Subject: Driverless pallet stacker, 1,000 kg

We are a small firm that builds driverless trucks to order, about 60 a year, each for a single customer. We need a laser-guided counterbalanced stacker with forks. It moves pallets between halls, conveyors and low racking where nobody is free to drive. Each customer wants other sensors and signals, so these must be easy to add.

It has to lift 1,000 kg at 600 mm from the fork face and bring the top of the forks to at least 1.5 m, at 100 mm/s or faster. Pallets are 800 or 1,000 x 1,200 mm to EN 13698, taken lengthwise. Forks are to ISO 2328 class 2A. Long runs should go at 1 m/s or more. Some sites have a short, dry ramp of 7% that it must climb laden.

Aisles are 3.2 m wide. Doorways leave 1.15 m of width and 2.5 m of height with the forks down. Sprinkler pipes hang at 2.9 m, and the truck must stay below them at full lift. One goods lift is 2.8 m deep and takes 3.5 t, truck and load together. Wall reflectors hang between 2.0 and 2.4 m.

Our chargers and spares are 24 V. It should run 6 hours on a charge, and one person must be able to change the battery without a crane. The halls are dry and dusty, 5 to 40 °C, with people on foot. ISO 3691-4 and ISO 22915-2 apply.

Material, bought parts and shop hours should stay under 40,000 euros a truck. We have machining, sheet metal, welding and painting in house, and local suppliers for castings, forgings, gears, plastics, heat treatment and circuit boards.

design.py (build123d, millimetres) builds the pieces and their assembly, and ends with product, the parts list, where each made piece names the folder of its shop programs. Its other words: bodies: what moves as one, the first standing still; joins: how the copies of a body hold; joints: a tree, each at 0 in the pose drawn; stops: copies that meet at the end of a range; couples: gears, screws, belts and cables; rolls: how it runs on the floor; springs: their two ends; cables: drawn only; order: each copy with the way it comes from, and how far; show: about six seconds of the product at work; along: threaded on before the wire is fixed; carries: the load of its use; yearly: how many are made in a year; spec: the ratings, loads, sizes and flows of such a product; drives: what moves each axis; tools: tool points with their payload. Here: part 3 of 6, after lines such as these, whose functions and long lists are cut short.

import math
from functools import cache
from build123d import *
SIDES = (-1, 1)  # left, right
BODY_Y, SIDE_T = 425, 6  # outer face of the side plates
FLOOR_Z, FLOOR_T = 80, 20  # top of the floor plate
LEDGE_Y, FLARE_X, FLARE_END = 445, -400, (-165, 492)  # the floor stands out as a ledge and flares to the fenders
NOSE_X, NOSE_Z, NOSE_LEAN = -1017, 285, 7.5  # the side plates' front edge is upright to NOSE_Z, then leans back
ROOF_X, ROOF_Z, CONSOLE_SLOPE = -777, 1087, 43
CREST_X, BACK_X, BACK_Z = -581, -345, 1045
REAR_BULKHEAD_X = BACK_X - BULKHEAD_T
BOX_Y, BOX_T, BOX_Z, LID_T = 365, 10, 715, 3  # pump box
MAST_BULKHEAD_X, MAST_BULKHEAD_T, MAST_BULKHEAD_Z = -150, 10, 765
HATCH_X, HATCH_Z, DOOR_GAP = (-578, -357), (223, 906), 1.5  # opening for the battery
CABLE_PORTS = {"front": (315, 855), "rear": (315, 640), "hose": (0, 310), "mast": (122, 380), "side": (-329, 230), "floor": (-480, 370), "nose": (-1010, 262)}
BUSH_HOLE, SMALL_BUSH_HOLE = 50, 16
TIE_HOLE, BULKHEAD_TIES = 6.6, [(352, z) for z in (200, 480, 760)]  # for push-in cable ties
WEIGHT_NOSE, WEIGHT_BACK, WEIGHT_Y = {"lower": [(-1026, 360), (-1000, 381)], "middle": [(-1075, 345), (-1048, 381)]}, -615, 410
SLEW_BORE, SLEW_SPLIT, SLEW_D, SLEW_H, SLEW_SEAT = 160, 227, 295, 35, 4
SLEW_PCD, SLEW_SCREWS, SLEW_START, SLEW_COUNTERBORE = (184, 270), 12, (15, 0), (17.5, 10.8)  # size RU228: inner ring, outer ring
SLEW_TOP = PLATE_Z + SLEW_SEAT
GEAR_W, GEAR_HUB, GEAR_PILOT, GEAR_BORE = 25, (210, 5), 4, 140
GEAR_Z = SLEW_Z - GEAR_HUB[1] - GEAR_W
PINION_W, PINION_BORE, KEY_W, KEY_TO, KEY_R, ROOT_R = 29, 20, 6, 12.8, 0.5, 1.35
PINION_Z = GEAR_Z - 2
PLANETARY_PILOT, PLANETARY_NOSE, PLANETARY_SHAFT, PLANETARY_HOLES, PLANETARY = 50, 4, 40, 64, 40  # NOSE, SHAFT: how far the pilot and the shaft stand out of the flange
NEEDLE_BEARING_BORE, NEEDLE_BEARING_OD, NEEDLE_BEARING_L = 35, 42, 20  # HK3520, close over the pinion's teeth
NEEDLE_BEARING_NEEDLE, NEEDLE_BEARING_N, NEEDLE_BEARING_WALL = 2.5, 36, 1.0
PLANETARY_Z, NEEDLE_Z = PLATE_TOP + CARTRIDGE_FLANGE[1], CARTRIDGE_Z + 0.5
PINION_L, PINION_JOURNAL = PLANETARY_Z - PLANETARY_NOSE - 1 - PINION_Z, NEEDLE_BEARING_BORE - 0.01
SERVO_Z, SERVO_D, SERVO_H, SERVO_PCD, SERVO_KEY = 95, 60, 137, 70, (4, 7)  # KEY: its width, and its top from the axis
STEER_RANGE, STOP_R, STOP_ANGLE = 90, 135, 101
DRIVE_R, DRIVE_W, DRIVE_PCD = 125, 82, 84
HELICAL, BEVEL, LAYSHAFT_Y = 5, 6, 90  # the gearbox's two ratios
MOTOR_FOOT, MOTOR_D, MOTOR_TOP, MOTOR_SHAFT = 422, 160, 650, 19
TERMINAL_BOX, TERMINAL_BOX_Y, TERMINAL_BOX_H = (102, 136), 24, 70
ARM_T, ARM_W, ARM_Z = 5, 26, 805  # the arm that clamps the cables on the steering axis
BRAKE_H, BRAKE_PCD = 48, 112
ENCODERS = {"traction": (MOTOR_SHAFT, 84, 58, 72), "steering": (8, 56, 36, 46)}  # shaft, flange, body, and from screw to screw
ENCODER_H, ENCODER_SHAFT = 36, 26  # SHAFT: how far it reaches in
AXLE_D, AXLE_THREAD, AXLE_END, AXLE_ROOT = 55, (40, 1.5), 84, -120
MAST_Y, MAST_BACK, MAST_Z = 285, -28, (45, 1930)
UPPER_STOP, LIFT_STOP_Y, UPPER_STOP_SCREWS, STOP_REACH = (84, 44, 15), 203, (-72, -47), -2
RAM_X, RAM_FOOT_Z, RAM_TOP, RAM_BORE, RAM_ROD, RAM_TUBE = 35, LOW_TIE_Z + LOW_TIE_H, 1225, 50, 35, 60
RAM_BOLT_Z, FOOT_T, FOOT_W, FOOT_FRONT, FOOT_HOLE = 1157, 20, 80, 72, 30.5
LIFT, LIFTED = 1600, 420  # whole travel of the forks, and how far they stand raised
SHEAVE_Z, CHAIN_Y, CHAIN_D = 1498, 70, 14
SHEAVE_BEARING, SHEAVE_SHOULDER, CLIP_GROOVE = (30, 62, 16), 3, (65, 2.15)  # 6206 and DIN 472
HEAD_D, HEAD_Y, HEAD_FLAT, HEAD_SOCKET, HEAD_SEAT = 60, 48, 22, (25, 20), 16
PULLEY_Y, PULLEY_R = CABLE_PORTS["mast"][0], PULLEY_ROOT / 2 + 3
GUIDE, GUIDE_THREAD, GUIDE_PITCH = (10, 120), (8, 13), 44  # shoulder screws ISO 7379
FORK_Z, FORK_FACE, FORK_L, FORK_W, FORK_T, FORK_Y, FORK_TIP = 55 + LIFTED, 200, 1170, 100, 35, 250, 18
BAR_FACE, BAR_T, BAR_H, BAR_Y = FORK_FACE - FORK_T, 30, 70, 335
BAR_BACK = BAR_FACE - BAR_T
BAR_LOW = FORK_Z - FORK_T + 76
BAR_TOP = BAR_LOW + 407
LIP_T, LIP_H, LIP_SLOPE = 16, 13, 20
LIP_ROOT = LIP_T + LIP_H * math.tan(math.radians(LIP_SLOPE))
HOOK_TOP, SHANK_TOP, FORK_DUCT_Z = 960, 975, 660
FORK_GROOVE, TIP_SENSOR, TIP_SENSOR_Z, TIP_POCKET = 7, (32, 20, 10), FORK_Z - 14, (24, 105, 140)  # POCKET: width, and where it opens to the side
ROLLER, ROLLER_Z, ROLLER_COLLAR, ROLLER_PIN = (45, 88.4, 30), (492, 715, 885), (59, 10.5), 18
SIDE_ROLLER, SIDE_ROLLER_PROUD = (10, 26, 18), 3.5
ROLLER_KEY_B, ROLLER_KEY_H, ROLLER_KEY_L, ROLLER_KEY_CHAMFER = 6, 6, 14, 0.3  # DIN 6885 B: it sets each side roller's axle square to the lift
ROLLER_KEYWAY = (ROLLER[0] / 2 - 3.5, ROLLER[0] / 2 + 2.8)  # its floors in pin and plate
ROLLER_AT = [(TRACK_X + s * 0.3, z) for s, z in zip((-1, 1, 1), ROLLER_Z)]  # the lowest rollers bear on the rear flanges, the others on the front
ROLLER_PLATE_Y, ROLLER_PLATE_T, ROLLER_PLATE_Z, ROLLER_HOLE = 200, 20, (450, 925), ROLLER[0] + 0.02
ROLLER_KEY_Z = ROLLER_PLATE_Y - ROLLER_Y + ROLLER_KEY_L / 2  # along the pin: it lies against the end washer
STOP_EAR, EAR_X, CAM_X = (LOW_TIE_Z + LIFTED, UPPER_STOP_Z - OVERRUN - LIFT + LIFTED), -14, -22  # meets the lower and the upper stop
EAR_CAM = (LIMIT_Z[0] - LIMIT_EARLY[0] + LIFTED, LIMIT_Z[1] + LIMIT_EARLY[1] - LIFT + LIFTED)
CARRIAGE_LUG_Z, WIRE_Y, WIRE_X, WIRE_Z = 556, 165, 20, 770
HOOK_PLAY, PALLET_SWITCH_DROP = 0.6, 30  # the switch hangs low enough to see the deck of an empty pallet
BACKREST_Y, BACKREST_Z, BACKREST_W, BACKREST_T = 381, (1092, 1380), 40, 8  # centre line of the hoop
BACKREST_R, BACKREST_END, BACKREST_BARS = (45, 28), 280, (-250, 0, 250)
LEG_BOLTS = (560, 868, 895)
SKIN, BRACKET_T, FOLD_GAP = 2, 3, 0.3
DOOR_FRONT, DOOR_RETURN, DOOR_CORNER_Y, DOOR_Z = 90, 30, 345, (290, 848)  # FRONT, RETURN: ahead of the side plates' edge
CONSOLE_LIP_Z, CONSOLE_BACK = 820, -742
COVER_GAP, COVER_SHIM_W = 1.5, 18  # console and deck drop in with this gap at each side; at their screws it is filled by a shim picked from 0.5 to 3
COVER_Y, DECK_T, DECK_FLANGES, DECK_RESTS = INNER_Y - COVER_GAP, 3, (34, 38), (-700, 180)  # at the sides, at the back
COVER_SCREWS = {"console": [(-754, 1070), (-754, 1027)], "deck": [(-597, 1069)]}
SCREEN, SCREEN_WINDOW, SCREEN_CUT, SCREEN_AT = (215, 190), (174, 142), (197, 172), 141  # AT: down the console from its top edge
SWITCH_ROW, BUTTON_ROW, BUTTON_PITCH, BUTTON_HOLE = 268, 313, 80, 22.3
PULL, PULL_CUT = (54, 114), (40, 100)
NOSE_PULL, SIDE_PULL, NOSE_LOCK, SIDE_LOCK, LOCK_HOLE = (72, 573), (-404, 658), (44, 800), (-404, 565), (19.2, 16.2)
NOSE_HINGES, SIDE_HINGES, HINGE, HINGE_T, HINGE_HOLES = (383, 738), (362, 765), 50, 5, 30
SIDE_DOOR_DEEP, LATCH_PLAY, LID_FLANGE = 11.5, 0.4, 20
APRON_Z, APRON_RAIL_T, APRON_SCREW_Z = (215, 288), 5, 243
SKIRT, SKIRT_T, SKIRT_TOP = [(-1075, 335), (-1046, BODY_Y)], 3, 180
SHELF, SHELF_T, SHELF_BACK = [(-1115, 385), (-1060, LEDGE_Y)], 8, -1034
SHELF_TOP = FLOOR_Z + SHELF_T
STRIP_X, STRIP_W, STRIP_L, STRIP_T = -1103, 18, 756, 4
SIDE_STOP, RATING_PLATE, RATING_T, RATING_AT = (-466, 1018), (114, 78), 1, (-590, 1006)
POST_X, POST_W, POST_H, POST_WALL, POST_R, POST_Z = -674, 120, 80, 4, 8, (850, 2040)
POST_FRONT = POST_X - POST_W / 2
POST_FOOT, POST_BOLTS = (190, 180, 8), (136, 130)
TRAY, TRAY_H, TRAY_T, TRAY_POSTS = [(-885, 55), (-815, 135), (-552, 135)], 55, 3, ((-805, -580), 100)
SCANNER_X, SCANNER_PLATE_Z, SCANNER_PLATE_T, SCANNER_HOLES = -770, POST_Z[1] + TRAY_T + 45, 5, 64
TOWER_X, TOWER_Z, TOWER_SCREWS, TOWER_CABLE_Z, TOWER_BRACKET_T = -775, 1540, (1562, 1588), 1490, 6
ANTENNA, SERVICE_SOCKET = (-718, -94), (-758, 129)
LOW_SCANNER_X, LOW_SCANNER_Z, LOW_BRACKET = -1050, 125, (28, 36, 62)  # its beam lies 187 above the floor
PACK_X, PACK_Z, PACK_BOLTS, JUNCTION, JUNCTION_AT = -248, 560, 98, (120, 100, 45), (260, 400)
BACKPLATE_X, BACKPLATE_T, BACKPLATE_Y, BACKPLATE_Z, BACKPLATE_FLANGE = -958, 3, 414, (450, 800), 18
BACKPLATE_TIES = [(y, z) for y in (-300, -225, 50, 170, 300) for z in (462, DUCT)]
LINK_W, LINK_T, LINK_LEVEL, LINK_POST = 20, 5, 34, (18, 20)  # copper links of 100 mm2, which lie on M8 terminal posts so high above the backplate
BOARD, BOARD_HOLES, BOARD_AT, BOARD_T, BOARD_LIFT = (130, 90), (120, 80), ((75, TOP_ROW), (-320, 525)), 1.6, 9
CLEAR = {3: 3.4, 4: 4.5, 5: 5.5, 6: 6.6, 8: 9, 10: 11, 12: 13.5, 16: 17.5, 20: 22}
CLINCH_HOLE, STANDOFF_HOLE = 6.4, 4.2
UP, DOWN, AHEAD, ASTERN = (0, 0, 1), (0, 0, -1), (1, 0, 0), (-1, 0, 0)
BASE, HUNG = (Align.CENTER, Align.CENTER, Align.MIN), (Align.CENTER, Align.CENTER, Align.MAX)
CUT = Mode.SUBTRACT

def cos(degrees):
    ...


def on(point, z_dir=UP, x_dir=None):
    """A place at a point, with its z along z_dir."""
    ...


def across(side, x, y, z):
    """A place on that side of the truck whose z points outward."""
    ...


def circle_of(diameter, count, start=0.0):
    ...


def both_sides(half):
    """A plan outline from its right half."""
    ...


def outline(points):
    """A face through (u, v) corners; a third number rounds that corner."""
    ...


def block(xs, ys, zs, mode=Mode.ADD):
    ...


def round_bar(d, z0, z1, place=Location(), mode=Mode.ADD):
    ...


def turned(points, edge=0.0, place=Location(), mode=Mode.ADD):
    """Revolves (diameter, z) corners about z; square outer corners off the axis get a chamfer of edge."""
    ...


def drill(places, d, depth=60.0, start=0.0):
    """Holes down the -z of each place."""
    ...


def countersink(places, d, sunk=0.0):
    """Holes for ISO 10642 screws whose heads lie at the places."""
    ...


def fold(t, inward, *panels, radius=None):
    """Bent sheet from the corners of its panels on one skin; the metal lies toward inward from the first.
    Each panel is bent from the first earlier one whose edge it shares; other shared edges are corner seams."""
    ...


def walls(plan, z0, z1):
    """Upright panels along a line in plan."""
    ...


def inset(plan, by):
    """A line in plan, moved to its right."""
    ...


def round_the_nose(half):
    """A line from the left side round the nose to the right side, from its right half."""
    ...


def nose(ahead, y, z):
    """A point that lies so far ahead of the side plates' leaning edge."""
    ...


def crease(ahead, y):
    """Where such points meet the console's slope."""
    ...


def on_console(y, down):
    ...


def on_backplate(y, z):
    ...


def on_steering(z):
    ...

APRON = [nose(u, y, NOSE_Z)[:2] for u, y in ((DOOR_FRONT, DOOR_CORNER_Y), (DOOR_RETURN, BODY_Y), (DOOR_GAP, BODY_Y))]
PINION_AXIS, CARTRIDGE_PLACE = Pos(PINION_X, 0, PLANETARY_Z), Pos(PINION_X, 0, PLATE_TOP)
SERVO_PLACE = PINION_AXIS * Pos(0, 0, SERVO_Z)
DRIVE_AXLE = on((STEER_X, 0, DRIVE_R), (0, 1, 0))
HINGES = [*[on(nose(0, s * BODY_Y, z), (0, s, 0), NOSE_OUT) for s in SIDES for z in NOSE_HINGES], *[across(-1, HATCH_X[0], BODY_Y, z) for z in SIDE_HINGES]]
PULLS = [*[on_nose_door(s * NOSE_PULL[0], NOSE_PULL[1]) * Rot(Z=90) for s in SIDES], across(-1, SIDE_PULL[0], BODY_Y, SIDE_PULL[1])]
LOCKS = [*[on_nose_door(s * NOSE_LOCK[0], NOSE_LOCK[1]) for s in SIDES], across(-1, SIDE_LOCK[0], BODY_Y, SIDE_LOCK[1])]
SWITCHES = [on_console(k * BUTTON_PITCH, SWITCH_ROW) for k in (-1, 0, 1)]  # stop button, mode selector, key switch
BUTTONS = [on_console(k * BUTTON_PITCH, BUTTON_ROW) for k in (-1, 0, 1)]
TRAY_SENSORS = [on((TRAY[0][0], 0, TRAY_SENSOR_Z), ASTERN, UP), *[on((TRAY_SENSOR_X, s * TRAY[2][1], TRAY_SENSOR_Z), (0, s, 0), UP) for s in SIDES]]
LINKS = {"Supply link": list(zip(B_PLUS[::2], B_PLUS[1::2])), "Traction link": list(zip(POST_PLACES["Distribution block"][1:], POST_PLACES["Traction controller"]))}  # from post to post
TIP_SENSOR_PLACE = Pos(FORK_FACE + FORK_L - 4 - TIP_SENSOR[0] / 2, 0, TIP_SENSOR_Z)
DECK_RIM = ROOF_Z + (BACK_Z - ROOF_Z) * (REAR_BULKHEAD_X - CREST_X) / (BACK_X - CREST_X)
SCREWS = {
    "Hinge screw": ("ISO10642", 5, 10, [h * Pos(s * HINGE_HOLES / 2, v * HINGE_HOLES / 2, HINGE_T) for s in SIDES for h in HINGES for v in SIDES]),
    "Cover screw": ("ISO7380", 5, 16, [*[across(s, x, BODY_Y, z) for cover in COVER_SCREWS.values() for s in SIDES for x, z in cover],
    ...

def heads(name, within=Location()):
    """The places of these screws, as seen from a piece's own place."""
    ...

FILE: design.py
@cache
def make_roller_blank():
    (low, top), back, bar = ROLLER_PLATE_Z, STOP_REACH + 4, BAR_TOP - LIP_H - 5
    ear = [(back, STOP_EAR[1]), (EAR_X, STOP_EAR[1]), (EAR_X, EAR_CAM[1]), (CAM_X, EAR_CAM[1]), (CAM_X, EAR_CAM[0]), (EAR_X, EAR_CAM[0]), (EAR_X, STOP_EAR[0]), (back, STOP_EAR[0])]
    with BuildPart() as plate:
        with BuildSketch(Plane.XZ):
            add(outline([(back, low, 15), (BAR_BACK, low, 15), (BAR_BACK, bar), (BAR_BACK - 45, top, 15), (back, top, 20), *ear]))
        extrude(amount=ROLLER_PLATE_T / 2, both=True)
    return plate.part


@cache
def make_roller_plate():
    with BuildPart() as plate:
        add(make_roller_blank())
        with BuildSketch(Plane.XZ), Locations(*ROLLER_AT):
            Circle(ROLLER_HOLE / 2)
            Rectangle(ROLLER_KEY_B, ROLLER_KEYWAY[1], align=(Align.CENTER, Align.MIN))
        extrude(amount=ROLLER_PLATE_T / 2, both=True, mode=CUT)
        drill([across(1, x, ROLLER_PLATE_T, WIRE_Z) for x in (WIRE_X, RAM_X + PULLEY_R)], 6)
    return plate.part


@cache
def make_backrest_hoop():
    (low, top), (r_top, r_low) = BACKREST_Z, BACKREST_R
    rounded = lambda d: outline([(s * (BACKREST_Y + d), z, r + d) for s, z, r in ((-1, low - d, r_low), (1, low - d, r_low), (1, top + d, r_top), (-1, top + d, r_top))])
    with BuildPart() as hoop:
        with BuildSketch(Plane.YZ):
            add(rounded(BACKREST_T / 2))
            add(rounded(-BACKREST_T / 2), mode=CUT)
            with Locations((0, low)):
                Rectangle(2 * BACKREST_END, 2 * BACKREST_T, mode=CUT)
        extrude(amount=BACKREST_W / 2, both=True)
    return hoop.part


@cache
def make_backrest_bar(length):
    with BuildPart() as bar:
        Box(BACKREST_W, BACKREST_T, length)
    return bar.part


@cache
def make_backrest_leg():
    back, front, top = BAR_BACK - 5, BAR_FACE + 3, BACKREST_Z[0] - BACKREST_T / 2
    with BuildPart() as leg:
        with BuildSketch(Plane.XZ):
            add(outline([(back, BAR_LOW + 15, 6), (front, BAR_LOW + 15, 6), (front, top - 45, 15), (FORK_FACE, top - 10), (FORK_FACE, top), (FORK_FACE - BACKREST_W, top), (back, top - 35, 15)]))
            with Locations(*[(BAR_FACE - BAR_T / 2, z) for z in LEG_BOLTS]):
                Circle(CLEAR[10] / 2, mode=CUT)
        extrude(amount=BACKREST_T / 2, both=True)
    return leg.part


# ================================================================ Covers
def cut_door_fittings(k):
    """Cut-outs of door k for its pull, lock and hinge nuts."""
    with BuildSketch(Plane(PULLS[k])) as pull:
        RectangleRounded(*PULL_CUT, 3)
    with BuildSketch(Plane(LOCKS[k])) as lock:
        Circle(LOCK_HOLE[0] / 2)
        Rectangle(2 * LOCK_HOLE[0], LOCK_HOLE[1], mode=Mode.INTERSECT)
    for sketch in (pull.sketch, lock.sketch):
        extrude(sketch, amount=SKIN, both=True, mode=CUT)
    drill(heads("Hinge screw")[2 * len(HINGES):][4 * k:4 * k + 4], CLINCH_HOLE, 10)


@cache
def make_nose_door(side):
    panel = lambda a, b, top=DOOR_Z[1]: [nose(u, side * y, z) for (u, y), z in ((a, DOOR_Z[0]), (b, DOOR_Z[0]), (b, top), (a, top))]
    middle, corner, flank = (DOOR_FRONT, DOOR_GAP), (DOOR_FRONT, DOOR_CORNER_Y), (DOOR_RETURN, BODY_Y)
    with BuildPart() as door:
        fold(SKIN, AHEAD, panel(middle, corner), panel(corner, flank), panel(flank, (DOOR_GAP, BODY_Y)), panel(middle, (DOOR_FRONT - 16, DOOR_GAP), CONSOLE_LIP_Z - 6))
        cut_door_fittings(SIDES.index(side))
    return door.part


@cache
def make_side_door():
    x0, x1, z0, z1 = HATCH_X[0] + DOOR_GAP, HATCH_X[1] - DOOR_GAP, HATCH_Z[0] + DOOR_GAP, HATCH_Z[1] - DOOR_GAP
    face, hinged, free = walls([(x0, -BODY_Y), (x1, -BODY_Y)], z0, z1)[0], *[walls([(x, -BODY_Y), (x, SIDE_DOOR_DEEP - BODY_Y)], z0, z1)[0] for x in (x0, x1)]
    with BuildPart() as door:
        fold(SKIN, (0, 1, 0), face, hinged, free)
        cut_door_fittings(2)
    return door.part


@cache
def make_console():
    """Its front and corner lips lie behind the doors and are their stop."""
    front, corner_y = DOOR_FRONT - SKIN - 0.3, DOOR_CORNER_Y - 0.8
    flank = front - (COVER_Y - corner_y) * (DOOR_FRONT - DOOR_RETURN) / (BODY_Y - DOOR_CORNER_Y)
    a, b, c, d = (lambda s: crease(front, s * corner_y)), (lambda s: crease(flank, s * COVER_Y)), (lambda s: (ROOF_X, s * COVER_Y, ROOF_Z)), (lambda s: (CONSOLE_BACK, s * COVER_Y, ROOF_Z))
    a_low, b_low = (lambda s: nose(front, s * corner_y, CONSOLE_LIP_Z)), (lambda s: nose(flank, s * COVER_Y, CONSOLE_LIP_Z))
    with BuildPart() as console:
        fold(SKIN, DOWN, [a(-1), b(-1), c(-1), c(1), b(1), a(1)], [a(-1), a(1), a_low(1), a_low(-1)], [c(-1), c(1), d(1), d(-1)],
             *[[a(s), b(s), b_low(s), a_low(s)] for s in SIDES],
             *[[b(s), c(s), d(s), (CONSOLE_BACK, s * COVER_Y, ROOF_Z - 75), nose(-15, s * COVER_Y, CONSOLE_LIP_Z), b_low(s)] for s in SIDES])
        with BuildSketch(Plane(on_console(0, SCREEN_AT))):
            RectangleRounded(*SCREEN_CUT, 2)
        extrude(amount=-SKIN, mode=CUT)
        drill(SWITCHES + BUTTONS, BUTTON_HOLE, SKIN)
        drill([Pos(*SERVICE_SOCKET, ROOF_Z)], 12.3, SKIN)
        drill(heads("Cover screw")[:4], CLINCH_HOLE, 12)
    return console.part


@cache
def make_deck():
    front, y, back, rim = CONSOLE_BACK + DOOR_GAP, COVER_Y, REAR_BULKHEAD_X, DECK_RIM
    strip = lambda p, q, half: [(p[0], -half, p[1]), (p[0], half, p[1]), (q[0], half, q[1]), (q[0], -half, q[1])]
    with BuildPart() as deck:
        fold(DECK_T, DOWN, strip((front, ROOF_Z), (CREST_X, ROOF_Z), y), strip((CREST_X, ROOF_Z), (back, rim), y), strip((back, rim), (back, rim - DECK_FLANGES[1]), y - 10),
             *[walls([(front, s * y), (CREST_X - 4, s * y)], ROOF_Z - DECK_FLANGES[0], ROOF_Z)[0] for s in SIDES])
        with BuildSketch(Plane.XY.offset(ROOF_Z)):  # notch for the post
            with Locations((POST_X - 10, 0)):
                RectangleRounded(POST_W + 24, POST_H + 4, POST_R)
        extrude(amount=-DECK_T, mode=CUT)
        drill([Pos(*ANTENNA, ROOF_Z)], 12.3, DECK_T)
        drill(heads("Cover screw")[4:], CLINCH_HOLE, 14)
    return deck.part


@cache
def make_cover_shim(cover):  # slides down over the cover's screws before they are tightened
    high, low = COVER_SCREWS[cover][0][1], COVER_SCREWS[cover][-1][1]
    top, long = ROOF_Z - 2 - high, ROOF_Z - low + 6
    with BuildPart() as shim:
        with BuildSketch(Plane.XZ):
            with Locations((0, top)):
                RectangleRounded(COVER_SHIM_W, long, 2, align=(Align.CENTER, Align.MAX))
            with Locations((0, -long / 2)):
                SlotCenterToCenter(long, CLEAR[5], 90, mode=CUT)
        extrude(amount=COVER_GAP / 2, both=True)
    return shim.part


@cache
def make_pump_box_lid():
    xs, top, inside = (BACK_X + DOOR_GAP, MAST_BULKHEAD_X - DOOR_GAP), BOX_Z + LID_T, BOX_Y - BOX_T - 2
    with BuildPart() as lid:  # both long edges are folded into the box
        fold(LID_T, DOWN, [(*p, top) for p in both_sides([(x, BOX_Y) for x in xs])], *[walls([(x, -inside), (x, inside)], top - LID_FLANGE, top)[0] for x in xs])
        drill(heads("Lid screw, thread lock"), CLEAR[5])
    return lid.part


@cache
def make_apron():
    with BuildPart() as apron:
        panels = walls(round_the_nose(APRON), *APRON_Z)
        fold(SKIN, AHEAD, panels[2], panels[1], panels[3], panels[0], panels[4])
        drill(heads("Apron screw, thread lock"), CLEAR[6], 8)
    return apron.part


@cache
def make_bumper_shelf():
    with BuildPart() as shelf:
        with BuildSketch(Plane.XY.offset(FLOOR_Z)):
            add(outline(both_sides([*SHELF, (NOSE_X - DOOR_GAP, LEDGE_Y), (NOSE_X - DOOR_GAP, WEIGHT_Y - 15), (SHELF_BACK, WEIGHT_Y - 25)])))
        extrude(amount=SHELF_T)
        drill(heads("Shelf screw"), CLEAR[8])
        drill(heads("Bumper screw"), CLEAR[6])
        drill(heads("Low bracket screw, thread lock"), 5)
    return shelf.part


@cache
def make_skirt():
    with BuildPart() as skirt:
        panels = walls(round_the_nose([*SKIRT, (NOSE_X - DOOR_GAP, BODY_Y)]), SHELF_TOP, SKIRT_TOP)
        fold(SKIRT_T, AHEAD, panels[2], panels[1], panels[3], panels[0], panels[4])
    return skirt.part


@cache
def make_bumper_strip():
    with BuildPart() as strip:
        Box(STRIP_W, STRIP_L, STRIP_T, align=BASE)
        drill(heads("Bumper screw", Pos(STRIP_X, 0, SHELF_TOP)), CLEAR[6])
    return strip.part


@cache
def make_low_scanner_bracket():
    deep, top, foot = LOW_BRACKET
    line = [(-foot, SHELF_TOP + BRACKET_T), (-top, SHELF_TOP + BRACKET_T), (-top, LOW_SCANNER_Z), (top, LOW_SCANNER_Z), (top, SHELF_TOP + BRACKET_T), (foot, SHELF_TOP + BRACKET_T)]
    panels = [[(LOW_SCANNER_X + u * deep / 2, *p) for u, p in ((-1, a), (1, a), (1, b), (-1, b))] for a, b in zip(line, line[1:])]
    with BuildPart() as bracket:
        fold(BRACKET_T, DOWN, panels[2], panels[1], panels[3], panels[0], panels[4])
        drill(heads("Low bracket screw, thread lock"), CLEAR[5], BRACKET_T)
        drill(heads("Low scanner screw"), CLEAR[4], BRACKET_T)
    return bracket.part


@cache
def make_rating_plate():
    with BuildPart() as plate:
        with BuildSketch():
            RectangleRounded(*RATING_PLATE, 3)
            with GridLocations(RATING_PLATE[0] - 12, RATING_PLATE[1] - 12, 2, 2):
                Circle(CLEAR[3] / 2, mode=CUT)
        extrude(amount=RATING_T)
    return plate.part


# ================================================================ Post and backplate
@cache
def make_post():
    place = Pos(POST_X, 0, POST_Z[0])
    with BuildPart() as post:
        with BuildSketch():
            RectangleRounded(POST_W, POST_H, POST_R)
            RectangleRounded(POST_W - 2 * POST_WALL, POST_H - 2 * POST_WALL, POST_R - POST_WALL, mode=CUT)
        extrude(amount=POST_Z[1] - POST_Z[0])
        drill(heads("Post fitting screw, thread lock", place), 4, 14)
        drill([place.inverse() * on((POST_FRONT, 0, TOWER_CABLE_Z), ASTERN)], SMALL_BUSH_HOLE, 12)
    return post.part


@cache
def make_post_foot():
    with BuildPart() as foot:
        with BuildSketch():
            RectangleRounded(*POST_FOOT[:2], 8)
            with GridLocations(*POST_BOLTS, 2, 2):
                Circle(CLEAR[10] / 2, mode=CUT)
        extrude(amount=POST_FOOT[2])
    return foot.part


@cache
def make_scanner_tray():
    plan, z = both_sides(TRAY), POST_Z[1]
    with BuildPart() as tray:
        fold(TRAY_T, UP, [(*p, z) for p in plan], *walls([*plan, plan[0]], z, z + TRAY_H))
        drill([Pos(POST_X, 0, z + TRAY_T)], 56, TRAY_T)  # cable way into the post
        drill(heads("Tray screw, thread lock")[:4], CLEAR[6], TRAY_T)
        drill(TRAY_SENSORS, 12.3, TRAY_T)
    return tray.part


@cache
def make_scanner_plate():
    rim = inset(round_the_nose(TRAY), TRAY_T + 1)[3:]
    with BuildPart() as plate:
        with BuildSketch(Plane.XY.offset(SCANNER_PLATE_Z)):
            add(outline(both_sides([(*rim[0], 4), (*rim[1], 4), (rim[2][0] - TRAY_T - 1, rim[2][1], 4)])))
            with Locations((SCANNER_X + 20, 0)):
                Circle(11, mode=CUT)  # scanner's cable
        extrude(amount=SCANNER_PLATE_T)
        drill(heads("Tray screw, thread lock")[4:], CLEAR[6])
        drill(heads("Scanner screw"), CLEAR[5])
    return plate.part


@cache
def make_tower_bracket():
    back, low, half = POST_FRONT, TOWER_Z - TOWER_BRACKET_T, 20
    with BuildPart() as bracket:
        fold(TOWER_BRACKET_T, UP, [(TOWER_X - half, -half, low), (back, -half, low), (back, half, low), (TOWER_X - half, half, low)], walls([(back, -half), (back, half)], low, TOWER_SCREWS[1] + 10)[0])
        drill([Pos(TOWER_X, 0, TOWER_Z)], 16.5)
        drill(heads("Post fitting screw, thread lock")[:2], CLEAR[4])
    return bracket.part


@cache
def make_backplate():
    x, y, top = BACKPLATE_X, BACKPLATE_Y, BACKPLATE_Z[1]
    with BuildPart() as plate:
        fold(BACKPLATE_T, AHEAD, walls([(x, -y), (x, y)], *BACKPLATE_Z)[0], [(x, -y, top), (x, y, top), (x + BACKPLATE_FLANGE, y, top), (x + BACKPLATE_FLANGE, -y, top)])
        drill(heads("Backplate screw, thread lock"), CLEAR[10], 10)  # wide, for the welded posts
        drill([on_backplate(*p) for p in BACKPLATE_TIES], TIE_HOLE, 10)
        drill(heads("Unit screw") + heads("Rail screw, thread lock"), CLINCH_HOLE, 10)
        drill(heads("Board screw"), STANDOFF_HOLE, 16)
    return plate.part


@cache
def make_link(name):
    # a sleeve and two push-on boots insulate it; they are left off
    start, end = LINKS[name][0]
    pitch = round((end.position - start.position).length, 1)
    with BuildPart() as bar:
        block((-LINK_W / 2, pitch + LINK_W / 2), (-LINK_W / 2, LINK_W / 2), (0, LINK_T))
        drill([Pos(x, 0, LINK_T) for x in (0, pitch)], CLEAR[8])
    return bar.part


@cache
def make_io_board():
    with BuildPart() as board:
        with BuildSketch():
            RectangleRounded(*BOARD, 3)
            with GridLocations(*BOARD_HOLES, 2, 2):
                Circle(1.6, mode=CUT)
        extrude(amount=BOARD_T)
    return board.part


# ================================================================ Bought: standard parts
def hexagon(flats, z0, z1, mode=Mode.ADD):
    extrude(Pos(0, 0, z0) * outline(circle_of(flats / cos(30), 6)), amount=z1 - z0, dir=UP, mode=mode)


@cache
def make_screw(name):
    standard, d, length, _ = SCREWS[name]
    shank = [(d, 0.5 - length), (d - 1, -length), (0, -length)]
    with BuildPart() as screw:
        if standard == "ISO4017":
            turned([(0, 0), (d, 0), *shank])
            hexagon(1.5 * d, 0, 0.625 * d)
        elif standard == "ISO4762":
            head, top, key = {3: 5.5, 4: 7, 5: 8.5, 6: 10, 8: 13, 10: 16, 12: 18, 16: 24}[d], d, {3: 2.5, 4: 3, 5: 4, 6: 5, 8: 6, 10: 8, 12: 10, 16: 14}[d]
            turned([(0, top), (head - 0.2 * d, top), (head, 0.9 * top), (head, 0), (d, 0), *shank])
        elif standard == "ISO10642":
            top, key = 0, 3
            turned([(0, 0), (2.24 * d, 0), (d, -0.62 * d), *shank])
        else:
            head, top, key = {3: 5.6, 4: 8, 5: 9.5, 6: 10.5, 8: 14, 10: 17.5}[d], (0.55 if standard == "ISO7380" else 0.78) * d, {3: 2, 4: 2.5, 5: 3, 6: 4, 8: 5, 10: 6}[d]
            turned([(0, top), (0.45 * head, top), (0.85 * head, 0.5 * top), (head, 0.15 * top), (head, 0), (d, 0), *shank])
        if standard != "ISO4017":
            hexagon(key, top - 0.4 * d, top, CUT)
    return screw.part


@cache
def make_shoulder_screw():
    """ISO 7379; the shoulder seats on z = 0."""
    (d, length), (thread_d, long) = GUIDE, GUIDE_THREAD
    with BuildPart() as screw:
        turned([(0, length + 7), (16, length + 7), (16, length), (d - 0.02, length), (d - 0.02, 0), (thread_d, 0), (thread_d, -long), (0, -long)], 0.3)
        hexagon(5, length + 3, length + 7, CUT)
    return screw.part


@cache
def make_nut(d, flats, height):
    with BuildPart() as nut:
        hexagon(flats, 0, height)
        turned([(d, 0), (flats, 0), (1.2 * flats, 0.06 * flats), (1.2 * flats, height - 0.06 * flats), (flats, height), (d, height)], mode=Mode.INTERSECT)
    return nut.part


@cache
def make_ring(bore, d, z0, z1):
    """Washers, ring nuts, rods and plain sleeves."""
    with BuildPart() as ring:
        turned([(bore, z0), (d, z0), (d, z1), (bore, z1)])
    return ring.part


@cache
def make_clinch_nut():
    with BuildPart() as nut:
        turned([(5, -0.9), (CLINCH_HOLE, -0.9), (CLINCH_HOLE, 0), (8.7, 0), (8.7, 2), (5, 2)])
    return nut.part


@cache
def make_bearing_ring(size, outer, land):
    """One ring of a sealed bearing; land is the inner ring's outside diameter."""
    # its balls or rollers are drawn as one with the inner ring
    bore, d, w = size
    gap, edge = 0.06 * outer, d if outer else bore
    with BuildPart() as ring:
        turned([(edge, 0), (land + gap, 0), (land + gap, 0.3 * w - gap), (land + gap + 0.3 * (d - land), 0.5 * w), (land + gap, 0.7 * w + gap), (land + gap, w), (edge, w)])
    return ring.part

@cache
def make_circlip():
    with BuildPart() as clip:
        turned([(SHEAVE_BEARING[1] - 7, 0), (CLIP_GROOVE[0], 0), (CLIP_GROOVE[0], 2), (SHEAVE_BEARING[1] - 7, 2)])
        block((0, 40), (-6, 6), (0, 2), CUT)
    return clip.part


def make_needle_bearing_cup():
    with BuildPart() as cup:
        Cylinder(NEEDLE_BEARING_OD / 2, NEEDLE_BEARING_L)
        fillet(cup.edges().filter_by(GeomType.CIRCLE), 0.8 * NEEDLE_BEARING_WALL)  # drawn and rolled over
        Cylinder(NEEDLE_BEARING_OD / 2 - NEEDLE_BEARING_WALL, NEEDLE_BEARING_L - 2 * NEEDLE_BEARING_WALL, mode=Mode.SUBTRACT)
        Cylinder(NEEDLE_BEARING_BORE / 2 + 0.2 * NEEDLE_BEARING_NEEDLE, NEEDLE_BEARING_L, mode=Mode.SUBTRACT)  # the lips keep the cage in
    return Pos(0, 0, NEEDLE_BEARING_L / 2) * cup.part


def make_needle_bearing_needles():
    middle, room = (NEEDLE_BEARING_BORE + NEEDLE_BEARING_NEEDLE) / 2, NEEDLE_BEARING_L - 2 * NEEDLE_BEARING_WALL
    with BuildPart() as needles:
        Cylinder(middle + 0.25 * NEEDLE_BEARING_NEEDLE, room - 0.2)  # the cage
        Cylinder(middle - 0.2 * NEEDLE_BEARING_NEEDLE, room, mode=Mode.SUBTRACT)
        with PolarLocations(middle, NEEDLE_BEARING_N):
            Cylinder(NEEDLE_BEARING_NEEDLE / 2 - 0.01, room - 0.4 * NEEDLE_BEARING_NEEDLE - 0.6)
    return Pos(0, 0, NEEDLE_BEARING_L / 2) * needles.part


@cache
def make_lock_nut():
    with BuildPart() as nut:
        turned([(AXLE_THREAD[0], 0), (52, 0), (58, 2), (58, 11), (AXLE_THREAD[0], 11)])
        with PolarLocations(29, 4):
            Box(5, 6, 30, mode=CUT)
    return nut.part


@cache
def make_cable_bush(hole):
    with BuildPart() as bush:
        turned([(hole - 5, 2), (hole + 7, 2), (hole + 7, 0), (hole, 0), (hole, -12), (hole - 2, -14), (hole - 5, -14)])
    return bush.part


@cache
def make_stud_pad(d, height, thread, length):
    """A round pad on a threaded stud that points to -z."""
    with BuildPart() as pad:
        turned([(0, height), (d, height), (d, 0), (thread, 0), (thread, -length), (0, -length)], 1)
    return pad.part


# ================================================================ Bought: steered drive
def spindle(z0, z1, d=MOTOR_SHAFT, mode=Mode.ADD):
    """A motor shaft's end, with its flat."""
    with BuildSketch(Plane.XY.offset(z0)) as section:
        Circle(d / 2)
        with Locations((d / 2 - round(d / 10), 0)):
            Rectangle(10, 30, align=(Align.MIN, Align.CENTER), mode=CUT)
    extrude(section.sketch, amount=z1 - z0, mode=mode)


AXLE_HERE, LAYSHAFT_HERE = on((0, 0, DRIVE_R), (0, 1, 0)), Pos(0, LAYSHAFT_Y)


@cache
def make_slewing_ring(outer):
    with BuildPart() as ring:
        add(make_bearing_ring((SLEW_BORE, SLEW_D, SLEW_H), outer, SLEW_SPLIT))
        holes = [on((*p, 0), DOWN) for p in circle_of(SLEW_PCD[outer], SLEW_SCREWS, SLEW_START[outer])]
        drill(holes, CLEAR[10])
        drill(holes, *SLEW_COUNTERBORE)
    return ring.part


@cache
def make_gearbox_case():
    top = GEAR_Z - 18
    with BuildPart() as case:
        turned([(0, 36), (96, 36), (96, 50), (150, 50), (164, 60), (164, 135), (120, 150), (0, 150)], place=AXLE_HERE)
        block((-48, 48), (50, 135), (DRIVE_R, 2 * DRIVE_R + 6))
        round_bar(GEAR_HUB[0], 2 * DRIVE_R + 6, GEAR_Z)
        round_bar(164, 2 * DRIVE_R + 6, top, LAYSHAFT_HERE)
        round_bar(GEAR_BORE - 0.05, GEAR_Z, GEAR_Z + 6)
        turned([(0, 30), (62, 30), (62, 46), (80, 46), (80, 74), (152, 74), (152, 122), (80, 122), (80, 144), (0, 144)], place=AXLE_HERE, mode=CUT)
        turned([(0, 175), (32, 175), (32, 208), (24.06, 208), (24.06, 268), (154, 268), (154, 294), (0, 294)], place=LAYSHAFT_HERE, mode=CUT)
        turned([(0, 266), (40, 266), (40, 296), (36.06, 296), (36.06, GEAR_Z + 6), (0, GEAR_Z + 6)], mode=CUT)
        drill(heads("Drive unit screw", on_steering(0)), 10, 24, MOTOR_FOOT - GEAR_Z)
    return case.part


@cache
def make_gearbox_output():
    """Wheel shaft with its flange and crown wheel."""
    # the teeth in this gearbox are left off
    with BuildPart() as shaft:
        turned([(0, 10), (50, 10), (50, 18), (110, 18), (110, 30), (40, 30), (40, 72), (52, 72), (52, 100), (110, 100), (146, 103), (146, 118), (52, 118), (52, 124), (40, 124), (40, 143), (0, 143)])
        drill(heads("Drive wheel screw", DRIVE_AXLE), 10, 30)
    return shaft.part


@cache
def make_gearbox_layshaft():
    with BuildPart() as shaft:
        turned([(0, 180), (18, 180), (24, 198), (24, 268.5), (149, 268.5), (149, 293.5), (0, 293.5)])
    return shaft.part


@cache
def make_gearbox_input():
    with BuildPart() as shaft:
        turned([(0, 268), (29, 268), (29, 296), (36, 296), (36, GEAR_Z + 16), (0, GEAR_Z + 16)])
        spindle(GEAR_Z - 10, GEAR_Z + 16, mode=CUT)
    return shaft.part


@cache
def make_drive_wheel():
    w = DRIVE_W / 2
    with BuildPart() as hub:
        turned([(50.05, 4), (160, 4), (170, -w), (200, -w), (200, w), (174, w), (168, 18), (50.05, 18)])
        drill(heads("Drive wheel screw", DRIVE_AXLE), CLEAR[10])
    return hub.part


@cache
def make_tyre(bore, radius, z0, z1):
    with BuildPart() as tyre:
        turned([(bore, z0), (2 * radius, z0), (2 * radius, z1), (bore, z1)])
        fillet(tyre.edges().filter_by(GeomType.CIRCLE).sort_by(SortBy.RADIUS)[-2:], 5)
    return tyre.part


@cache
def make_motor_housing():
    top, pilot = MOTOR_TOP, SLEW_BORE - 0.05
    with BuildPart() as housing:
        turned([(28, SLEW_TOP - 5), (pilot, SLEW_TOP - 5), (pilot, SLEW_TOP), (GEAR_HUB[0], SLEW_TOP), (GEAR_HUB[0], MOTOR_FOOT), (MOTOR_D, MOTOR_FOOT), (MOTOR_D, top), (28, top),
                (28, top - 6), (52, top - 6), (52, top - 22), (MOTOR_D - 12, top - 22), (MOTOR_D - 12, MOTOR_FOOT + 10), (52, MOTOR_FOOT + 10), (52, MOTOR_FOOT - 6), (28, MOTOR_FOOT - 6)])
        block((MOTOR_D / 2 - 4, TERMINAL_BOX[0]), (-12, 12), (top - TERMINAL_BOX_H, top))
        block(TERMINAL_BOX, (-TERMINAL_BOX_Y, TERMINAL_BOX_Y), (top - TERMINAL_BOX_H, top))
        drill(heads("Cable arm screw", on_steering(0)), 5, 10, ARM_T)
        block((MOTOR_D / 2 - 4, STOP_R - 2), (-10, 10), (MOTOR_FOOT, MOTOR_FOOT + 12))  # steering dog
        drill(heads("Drive unit screw", on_steering(0)), CLEAR[10])
        drill(heads("Brake screw", on_steering(0)), 6, 16, BRAKE_H)
    return housing.part


@cache
def make_motor_stator():
    low, top = MOTOR_FOOT + 45, MOTOR_TOP - 60
    with BuildPart() as stator:
        turned([(91, low), (100, low), (100, low - 26), (138, low - 26), (138, low), (MOTOR_D - 12, low), (MOTOR_D - 12, top), (138, top), (138, top + 26), (100, top + 26), (100, top), (91, top)])
    return stator.part


@cache
def make_motor_rotor():
    low, top = MOTOR_FOOT + 45, MOTOR_TOP - 60
    with BuildPart() as rotor:
        turned([(0, GEAR_Z + 16), (24.95, GEAR_Z + 16), (24.95, MOTOR_FOOT + 9.2), (32, MOTOR_FOOT + 9.2), (32, low), (90, low), (90, top), (32, top), (32, MOTOR_TOP - 21.2), (24.95, MOTOR_TOP - 21.2),
                (24.95, MOTOR_TOP + 1), (0, MOTOR_TOP + 1)])
        spindle(GEAR_Z - 8, MOTOR_TOP + BRAKE_H + ENCODER_SHAFT)
    return rotor.part


@cache
def make_brake(disc):
    with BuildPart() as brake:
        if disc:
            turned([(0, 1), (96, 1), (96, 11), (36, 11), (36, 20), (0, 20)])
            spindle(0, BRAKE_H, mode=CUT)
        else:
            turned([(100, 0), (128, 0), (128, BRAKE_H), (26, BRAKE_H), (26, 22), (40, 22), (40, 11.3), (100, 11.3)])
            block((-76, -62), (-8, 8), (14, 26))  # hand release, reached with the console off; it is drawn as one with the body
            turned([(0, 26), (8, 26), (8, 105), (20, 110), (20, 135), (0, 135)], 2, Pos(-71, 0))
            drill(heads("Brake screw", on_steering(MOTOR_TOP)), CLEAR[6])
            drill(heads("Encoder screw, thread lock", on_steering(MOTOR_TOP)), 4, 13)
    return brake.part


@cache
def make_encoder(drive):
    shaft, flange, body, pitch = ENCODERS[drive]
    lip, hub, top = shaft + 1, shaft + 8.06, ENCODER_SHAFT
    with BuildPart() as encoder:
        turned([(lip, 0), (flange, 0), (flange, 3), (body, 3), (body, ENCODER_H), (0, ENCODER_H), (0, top + 2), (lip, top + 2), (lip, top), (hub, top), (hub, 2), (lip, 2)])
        drill([Pos(0, s * pitch / 2, 3) for s in SIDES], CLEAR[4], 3)
    return encoder.part


@cache
def make_encoder_hub(drive):
    """The shaft's flat drives it, so it cannot slip."""
    shaft = ENCODERS[drive][0]
    with BuildPart() as hub:
        round_bar(shaft + 8, 2.1, ENCODER_SHAFT - 0.1)
        spindle(0, ENCODER_SHAFT, shaft, CUT)
    return hub.part


@cache
def make_planetary_case():
    with BuildPart() as case:
        with BuildSketch():
            RectangleRounded(80, 80, 6)
        extrude(amount=10)
        turned([(0, -PLANETARY_NOSE), (PLANETARY_PILOT, -PLANETARY_NOSE), (PLANETARY_PILOT, 0), (72, 0), (72, SERVO_Z - 12), (80, SERVO_Z - 12), (80, SERVO_Z), (0, SERVO_Z)])
        turned([(0, -PLANETARY_NOSE), (25.06, -PLANETARY_NOSE), (25.06, 20), (56, 20), (56, 72), (20.06, 72), (20.06, 84), (50.05, 84), (50.05, SERVO_Z), (0, SERVO_Z)], mode=CUT)
        drill(heads("Planetary gearbox screw", PINION_AXIS), CLEAR[6], 10)
        drill(heads("Steering motor screw", PINION_AXIS), 4, 18)
        drill(heads("Hub clamp screw, thread lock", PINION_AXIS), 7, 40, -40)  # for the key
    return case.part


@cache
def make_planetary_output():
    """Keyed shaft and planet carrier."""
    # the planets and all teeth are left off
    shoulder, end = PINION_Z + PINION_L - PLANETARY_Z, -PLANETARY_SHAFT
    with BuildPart() as shaft:
        turned([(0, end), (PINION_BORE - 0.02, end), (PINION_BORE - 0.02, shoulder), (25, shoulder), (25, 20.1), (55, 20.1), (55, 68), (13, 68), (13, 46), (0, 46)])
        block((0, KEY_TO - KEY_R), (0.01 - KEY_W / 2, KEY_W / 2 - 0.01), (end + 2, shoulder - 2))
        drill([on((0, 0, end), DOWN)], 6, 17)
    return shaft.part


@cache
def make_planetary_sun():
    """With the slit clamping hub that takes the motor's shaft and its key."""
    with BuildPart() as sun:
        turned([(0, 48), (12, 48), (12, 69), (20, 69), (20, 84.5), (30, 84.5), (30, 91.5), (11, 91.5), (11, 74), (0, 74)])
        block((0, 16), (-0.6, 0.6), (76, 92), mode=CUT)
        block((-SERVO_KEY[1] - 0.3, 0), (-SERVO_KEY[0] / 2, SERVO_KEY[0] / 2), (74, 92), CUT)
        screw = heads("Hub clamp screw, thread lock", PINION_AXIS)
        drill(screw, 6, 12, -12)
        drill(screw, CLEAR[3], 4)
        drill(screw, 3, 17)
    return sun.part


@cache
def make_servo_housing():
    """Its top holds the absolute encoder; the shaft runs on through it to the safety encoder."""
    tail = ENCODERS["steering"][0] + 0.5
    with BuildPart() as housing:
        turned([(11.06, -3), (50, -3), (50, 0), (80, 0), (80, 6), (SERVO_D, 6), (SERVO_D, 105), (SERVO_D - 4, 105), (SERVO_D - 4, SERVO_H), (tail, SERVO_H),
                (tail, 112), (11.06, 112), (11.06, 92), (SERVO_D - 6, 92), (SERVO_D - 6, 12), (11.06, 12)])
        drill(heads("Steering motor screw", SERVO_PLACE), CLEAR[4], 6)
        drill(heads("Steering encoder screw, thread lock", SERVO_PLACE), 4, 13)
    return housing.part


@cache
def make_servo_rotor():
    with BuildPart() as rotor:
        turned([(0, -20), (11, -20), (11, 12.1), (15, 12.1), (15, 27), (30, 27), (30, 77), (15, 77), (15, 91.9), (11, 91.9), (11, 110), (0, 110)])
        block((-SERVO_KEY[1], 0), (0.01 - SERVO_KEY[0] / 2, SERVO_KEY[0] / 2 - 0.01), (-19, -4))
        spindle(110, SERVO_H + ENCODER_SHAFT, ENCODERS["steering"][0])
    return rotor.part


# ================================================================ Bought: lift
@cache
def make_cylinder_barrel():
    """Single acting; the piston meets the base and the gland."""
    top = RAM_TOP - RAM_FOOT_Z
    with BuildPart() as barrel:
        turned([(0, -20), (28, -20), (30, -19), (30, 0), (RAM_TUBE, 0), (RAM_TUBE, top - 45), (RAM_TUBE + 10, top - 45), (RAM_TUBE + 10, top), (0, top)])
        block((MAST_BACK - RAM_X, -RAM_BORE / 2), (-14, 14), (RAM_BOLT_Z - RAM_FOOT_Z - 14, RAM_BOLT_Z - RAM_FOOT_Z + 14))
        port = on((0, 0, CABLE_PORTS["hose"][1] - RAM_FOOT_Z), ASTERN)
        round_bar(26, 20, 58, port)  # G3/8 port with the hose-burst valve
        turned([(0, 45), (RAM_BORE, 45), (RAM_BORE, 85 + LIFT / 2), (RAM_ROD + 0.06, 85 + LIFT / 2), (RAM_ROD + 0.06, top), (0, top)], mode=CUT)
        round_bar(9, 0, 58, port, CUT)
        round_bar(12, 24, 46, mode=CUT)
        drill(heads("Cylinder screw", Pos(RAM_X, 0, RAM_FOOT_Z)), 10, 39)
    return barrel.part


@cache
def make_cylinder_rod():
    low, shoulder = 45 + LIFTED / 2, SHEAVE_Z - HEAD_FLAT - RAM_FOOT_Z
    with BuildPart() as rod:
        turned([(0, low), (RAM_BORE - 0.06, low), (RAM_BORE - 0.06, low + 40), (RAM_ROD, low + 40), (RAM_ROD, shoulder), (HEAD_SOCKET[0], shoulder), (HEAD_SOCKET[0], shoulder + HEAD_SOCKET[1]), (0, shoulder + HEAD_SOCKET[1])], 0.5)
        drill(heads("Crosshead screw", Pos(RAM_X, 0, RAM_FOOT_Z)), 12, 45)
    return rod.part


SIDE_ROLLER_PLACE = on((-SIDE_ROLLER[2] / 2, 0, ROLLER[2] + SIDE_ROLLER_PROUD - SIDE_ROLLER[1] / 2), AHEAD)


@cache
def make_roller_pin():  # of a combined bearing: its end holds the side roller
    (collar, gap), (axle, d, w) = ROLLER_COLLAR, SIDE_ROLLER
    with BuildPart() as pin:
        add(make_bearing_ring((0, *ROLLER[1:]), False, collar))
        turned([(0, -gap - ROLLER_PIN), (ROLLER[0] - 0.02, -gap - ROLLER_PIN), (ROLLER[0] - 0.02, -gap), (collar, -gap), (collar, 0), (0, 0)], 0.5)
        block((-w / 2 - 0.1, w / 2 + 0.1), (-d / 2 - 1, d / 2 + 1), (ROLLER[2] + SIDE_ROLLER_PROUD - d - 1, ROLLER[2]), CUT)
        round_bar(axle, -1, w + 1, SIDE_ROLLER_PLACE)
        drill([on((0, 0, -gap - ROLLER_PIN), DOWN)], 12, 25)
        block((-ROLLER_KEY_B / 2, ROLLER_KEY_B / 2), (ROLLER_KEYWAY[0], collar), (-gap - ROLLER_PIN, ROLLER_KEY_Z + ROLLER_KEY_L / 2 + 0.2), CUT)
    return pin.part


@cache
def make_roller_key():
    with BuildPart() as key:
        Box(ROLLER_KEY_L, ROLLER_KEY_B, ROLLER_KEY_H, align=(Align.CENTER, Align.CENTER, Align.MIN))
        chamfer(key.edges(), ROLLER_KEY_CHAMFER)
    return key.part


@cache
def make_chain_anchor():
    with BuildPart() as anchor:
        round_bar(12, -65, 42)
        block((-9, 9), (-12, 12), (42, 80))
        with Locations(*[(0, s * 5, 70) for s in SIDES]):  # slots for the chain's plates
            Box(18, 4.4, 28, mode=CUT)
        round_bar(5, -14, 14, on((0, 0, 70), (0, 1, 0)))
    return anchor.part


@cache
def make_fork():
    """ISO 2328 class 2A. The tip sensor's cable is potted in a groove that is milled along one side, on the neutral line."""
    heel, tip, shoulder = FORK_Z - FORK_T, FORK_FACE + FORK_L, BAR_FACE - LIP_ROOT
    with BuildPart() as fork:
        with BuildSketch(Plane.XZ):
            add(outline([(BAR_FACE, heel, 35), (tip - 480, heel), (tip, FORK_Z - FORK_TIP - 2), (tip, FORK_Z - 2), (tip - 60, FORK_Z), (FORK_FACE, FORK_Z, 16), (FORK_FACE, SHANK_TOP, 12), (BAR_FACE, SHANK_TOP)]))
            for z, way, far in ((BAR_TOP, -1, HOOK_TOP), (BAR_LOW - HOOK_PLAY, 1, BAR_LOW - 25)):
                add(outline([(BAR_FACE, z), (BAR_FACE - LIP_T - 0.3, z), (shoulder + 0.05, z + way * (LIP_H - 1)), (BAR_BACK + 1, z + way * (LIP_H - 1)), (BAR_BACK + 1, far, 4), (BAR_FACE, far)]))
        extrude(amount=FORK_W / 2, both=True)
        with BuildSketch():
            add(outline(both_sides([(0, FORK_W / 2), (tip - 110, FORK_W / 2), (tip, FORK_W / 2 - 20, 12)])))
        extrude(amount=2 * SHANK_TOP, mode=Mode.INTERSECT)
        with BuildSketch(Plane.XZ.offset(FORK_W / 2)):
            x, z, g, (wide, near, far) = FORK_FACE - FORK_T / 2, TIP_SENSOR_Z, FORK_GROOVE / 2, TIP_POCKET
            add(outline([(tip - far, z - g), (x - g, z - g, 16 + g), (x - g, FORK_DUCT_Z - g, 16 - g), (BAR_FACE, FORK_DUCT_Z - g), (BAR_FACE, FORK_DUCT_Z + g),
                         (x + g, FORK_DUCT_Z + g, 16 + g), (x + g, z + g, 16 - g), (tip - far, z + g)]))
        extrude(amount=-FORK_GROOVE, mode=CUT)
        with BuildSketch(Plane.XY.offset(z + TIP_SENSOR[2] / 2)):  # the sensor's pocket under the tip
            add(outline([(tip, wide / 2), (tip - far, wide / 2, 6), (tip - far, -FORK_W / 2), (tip - near, -FORK_W / 2), (tip - near, -wide / 2, 6), (tip, -wide / 2)]))
        extrude(amount=-FORK_T, mode=CUT)
        drill(heads("Tip sensor screw", Pos(0, FORK_Y))[2:], 3, 6, TIP_SENSOR[2] - 3)
        drill(heads("Fork lock screw", Pos(0, FORK_Y))[1:], 10, HOOK_TOP - BAR_TOP)
        drill(heads("Fork lock screw", Pos(0, FORK_Y))[1:], CLEAR[10], 17)
    return fork.part


@cache
def make_tip_sensor():
    with BuildPart() as sensor:
        Box(*TIP_SENSOR)
        screws = heads("Tip sensor screw", Pos(0, FORK_Y) * TIP_SENSOR_PLACE)[2:]
        drill(screws, CLEAR[3])
        drill(screws, 6, 3, -3)
    return sensor.part


@cache
def make_pack_manifold():
    with BuildPart() as manifold:
        block((-60, MAST_BULKHEAD_X - PACK_X), (-35, 35), (-60, 60))
        round_bar(24, -85, -60)  # G3/8 pressure port
        round_bar(20, 60, 85, Pos(45, 0))  # relief valve
        drill(heads("Pack screw", Pos(PACK_X, 0, PACK_Z)), 10, 34)
        drill(heads("Pack tie screw", Pos(PACK_X, 0, PACK_Z)), CLEAR[6], 100)
        drill([Pos(-20, 0, 60)], 20, 32)
        drill([Pos(17, 0, 60)], 12, 15)
    return manifold.part


@cache
def make_pump_motor():
    with BuildPart() as motor:
        turned([(0, 35), (114, 35), (114, 215), (100, 228), (0, 228)], place=on((0, 0, 0), (0, 1, 0)))
        block((-60, 60), (35, 45), (-60, 60))
        block((-25, 25), (140, 205), (50, 105))  # its contactor
        drill(heads("Pack tie screw", Pos(PACK_X, 0, PACK_Z)), CLEAR[6], 10)
    return motor.part


@cache
def make_oil_tank():  # drawn steel, welded to a flange that is tapped for the tie screws
    with BuildPart() as tank:
        block((-60, 60), (-47, -35), (-60, 60))
        drill(heads("Pack tie screw", Pos(PACK_X, 0, PACK_Z)), 6, 100)
        turned([(0, 35), (118, 35), (118, 50), (160, 70), (160, 320), (140, 335), (0, 335)], place=on((0, 0, 0), (0, -1, 0)))
        round_bar(36, 70, 105, Pos(0, -270))  # filler and breather
        turned([(0, 38), (112, 38), (112, 50), (157, 71), (157, 319), (139, 333.5), (0, 333.5)], place=on((0, 0, 0), (0, -1, 0)), mode=CUT)
    return tank.part


# ================================================================ Bought: door fittings
@cache
def make_hinge_leaf(moving):
    """The pin lies along y, level with the leaves' faces, so that they meet at 180 degrees."""
    way, pin, third = 1 if moving else -1, on((0, 0, HINGE_T), (0, 1, 0)), HINGE / 6
    with BuildPart() as leaf:
        with BuildSketch():
            add(outline(both_sides([(0, HINGE / 2), (way * HINGE / 2, HINGE / 2, 3)])))
        extrude(amount=HINGE_T)
        round_bar(2 * HINGE_T - 0.4, -HINGE / 2, HINGE / 2, pin)
        for y0, y1 in ((-HINGE, 0.1 - third), (third - 0.1, HINGE)) if moving else ((-third, third),):
            block((-HINGE_T - 0.2, HINGE_T + 0.2), (y0, y1), (0, 2 * HINGE_T), CUT)
        round_bar(4.06 if moving else 4, -third, third, pin, CUT if moving else Mode.ADD)
        countersink([Pos(way * HINGE_HOLES / 2, s * HINGE_HOLES / 2, HINGE_T) for s in SIDES], 5)
    return leaf.part


@cache
def make_panel_frame(size, cut, proud, deep, window=None, sunk=0):
    """A bezel on a body that passes through a cut-out."""
    with BuildPart() as frame:
        with BuildSketch():
            RectangleRounded(*size, 4)
        extrude(amount=proud)
        chamfer(frame.edges().group_by(Axis.Z)[-1], proud / 3)
        with BuildSketch():
            RectangleRounded(cut[0] - 0.5, cut[1] - 0.5, 3)
        extrude(amount=-deep)
        with BuildSketch(Plane.XY.offset(proud)):
            RectangleRounded(*window, 3)
        extrude(amount=-sunk, mode=CUT)
    return frame.part


@cache
def make_panel_clamp(cut):
    with BuildPart() as clamp:
        with BuildSketch(Plane.XY.offset(-SKIN)):
            RectangleRounded(cut[0] + 10, cut[1] + 10, 4)
            RectangleRounded(cut[0] - 0.5, cut[1] - 0.5, 3, mode=CUT)
        extrude(amount=-5)
    return clamp.part


@cache
def make_screen_glass():
    with BuildPart() as glass:
        with BuildSketch(Plane.XY.offset(4)):
            RectangleRounded(SCREEN_WINDOW[0] - 3, SCREEN_WINDOW[1] - 3, 2)
        extrude(amount=1.5)
    return glass.part


@cache
def make_lock_barrel():
    with BuildPart() as barrel:
        round_bar(19, -20, 0)
        block((-20, 20), (-8, 8), (-20, 0), Mode.INTERSECT)
        turned([(0, 0), (24, 0), (24, 2), (19, 5), (0, 5)])
        turned([(0, -20), (12.06, -20), (12.06, 2), (14.06, 2), (14.06, 5), (0, 5)], mode=CUT)
    return barrel.part


@cache
def make_lock_plug():
    with BuildPart() as plug:
        turned([(0, -20.1), (12, -20.1), (12, 2.05), (14, 2.05), (14, 5), (0, 5)])
        block((-4, 4), (-4, 4), (-23.3, -20))
        block((-4, 4), (-0.8, 0.8), (-5, 5), CUT)
    return plug.part


@cache
def make_lock_tongue(reach, grip):  # grip: from the door's face to where it bears
    with BuildPart() as tongue:
        with BuildSketch(Plane.XY.offset(-20.2)):
            add(outline(both_sides([(-9, 8, 7), (reach, 8, 4)])))
            Rectangle(8, 8, mode=CUT)
        extrude(amount=-3)
        with BuildSketch(Plane.YZ.offset(reach - 10)):  # its ramps draw the door in
            add(outline([(7, -20.2), (7, -grip - 1.5), (3, -grip), (-3, -grip), (-7, -grip - 1.5), (-7, -20.2)]))
        extrude(amount=6)
    return tongue.part


# ================================================================ Bought: switches and sensors
@cache
def make_switch_body(kind):
    """22 mm panel devices: "stop", "selector", "key" or "button"."""
    collar, high, deep = (25, 2.5, 30) if kind == "button" else (29.5, 10, 42)
    with BuildPart() as body:
        turned([(0, -deep), (22, -deep), (22, 0), (collar, 0), (collar, high), (0, high)], 0.8)
        if kind == "selector":
            block((-4, 4), (-13, 13), (high, high + 14))
        elif kind == "key":
            round_bar(18, high, high + 7)
            block((-1.2, 1.2), (-10, 10), (high + 7, high + 28))
        elif kind == "button":
            turned([(17, high - 0.6), (19, high - 0.6), (19, high), (17, high)], mode=CUT)
    return body.part


@cache
def make_mushroom():
    with BuildPart() as head:
        turned([(0, 0), (22, 0), (22, 6), (38, 6), (38, 22), (0, 22)])
        fillet(head.edges().group_by(Axis.Z)[-1], 7)
    return head.part
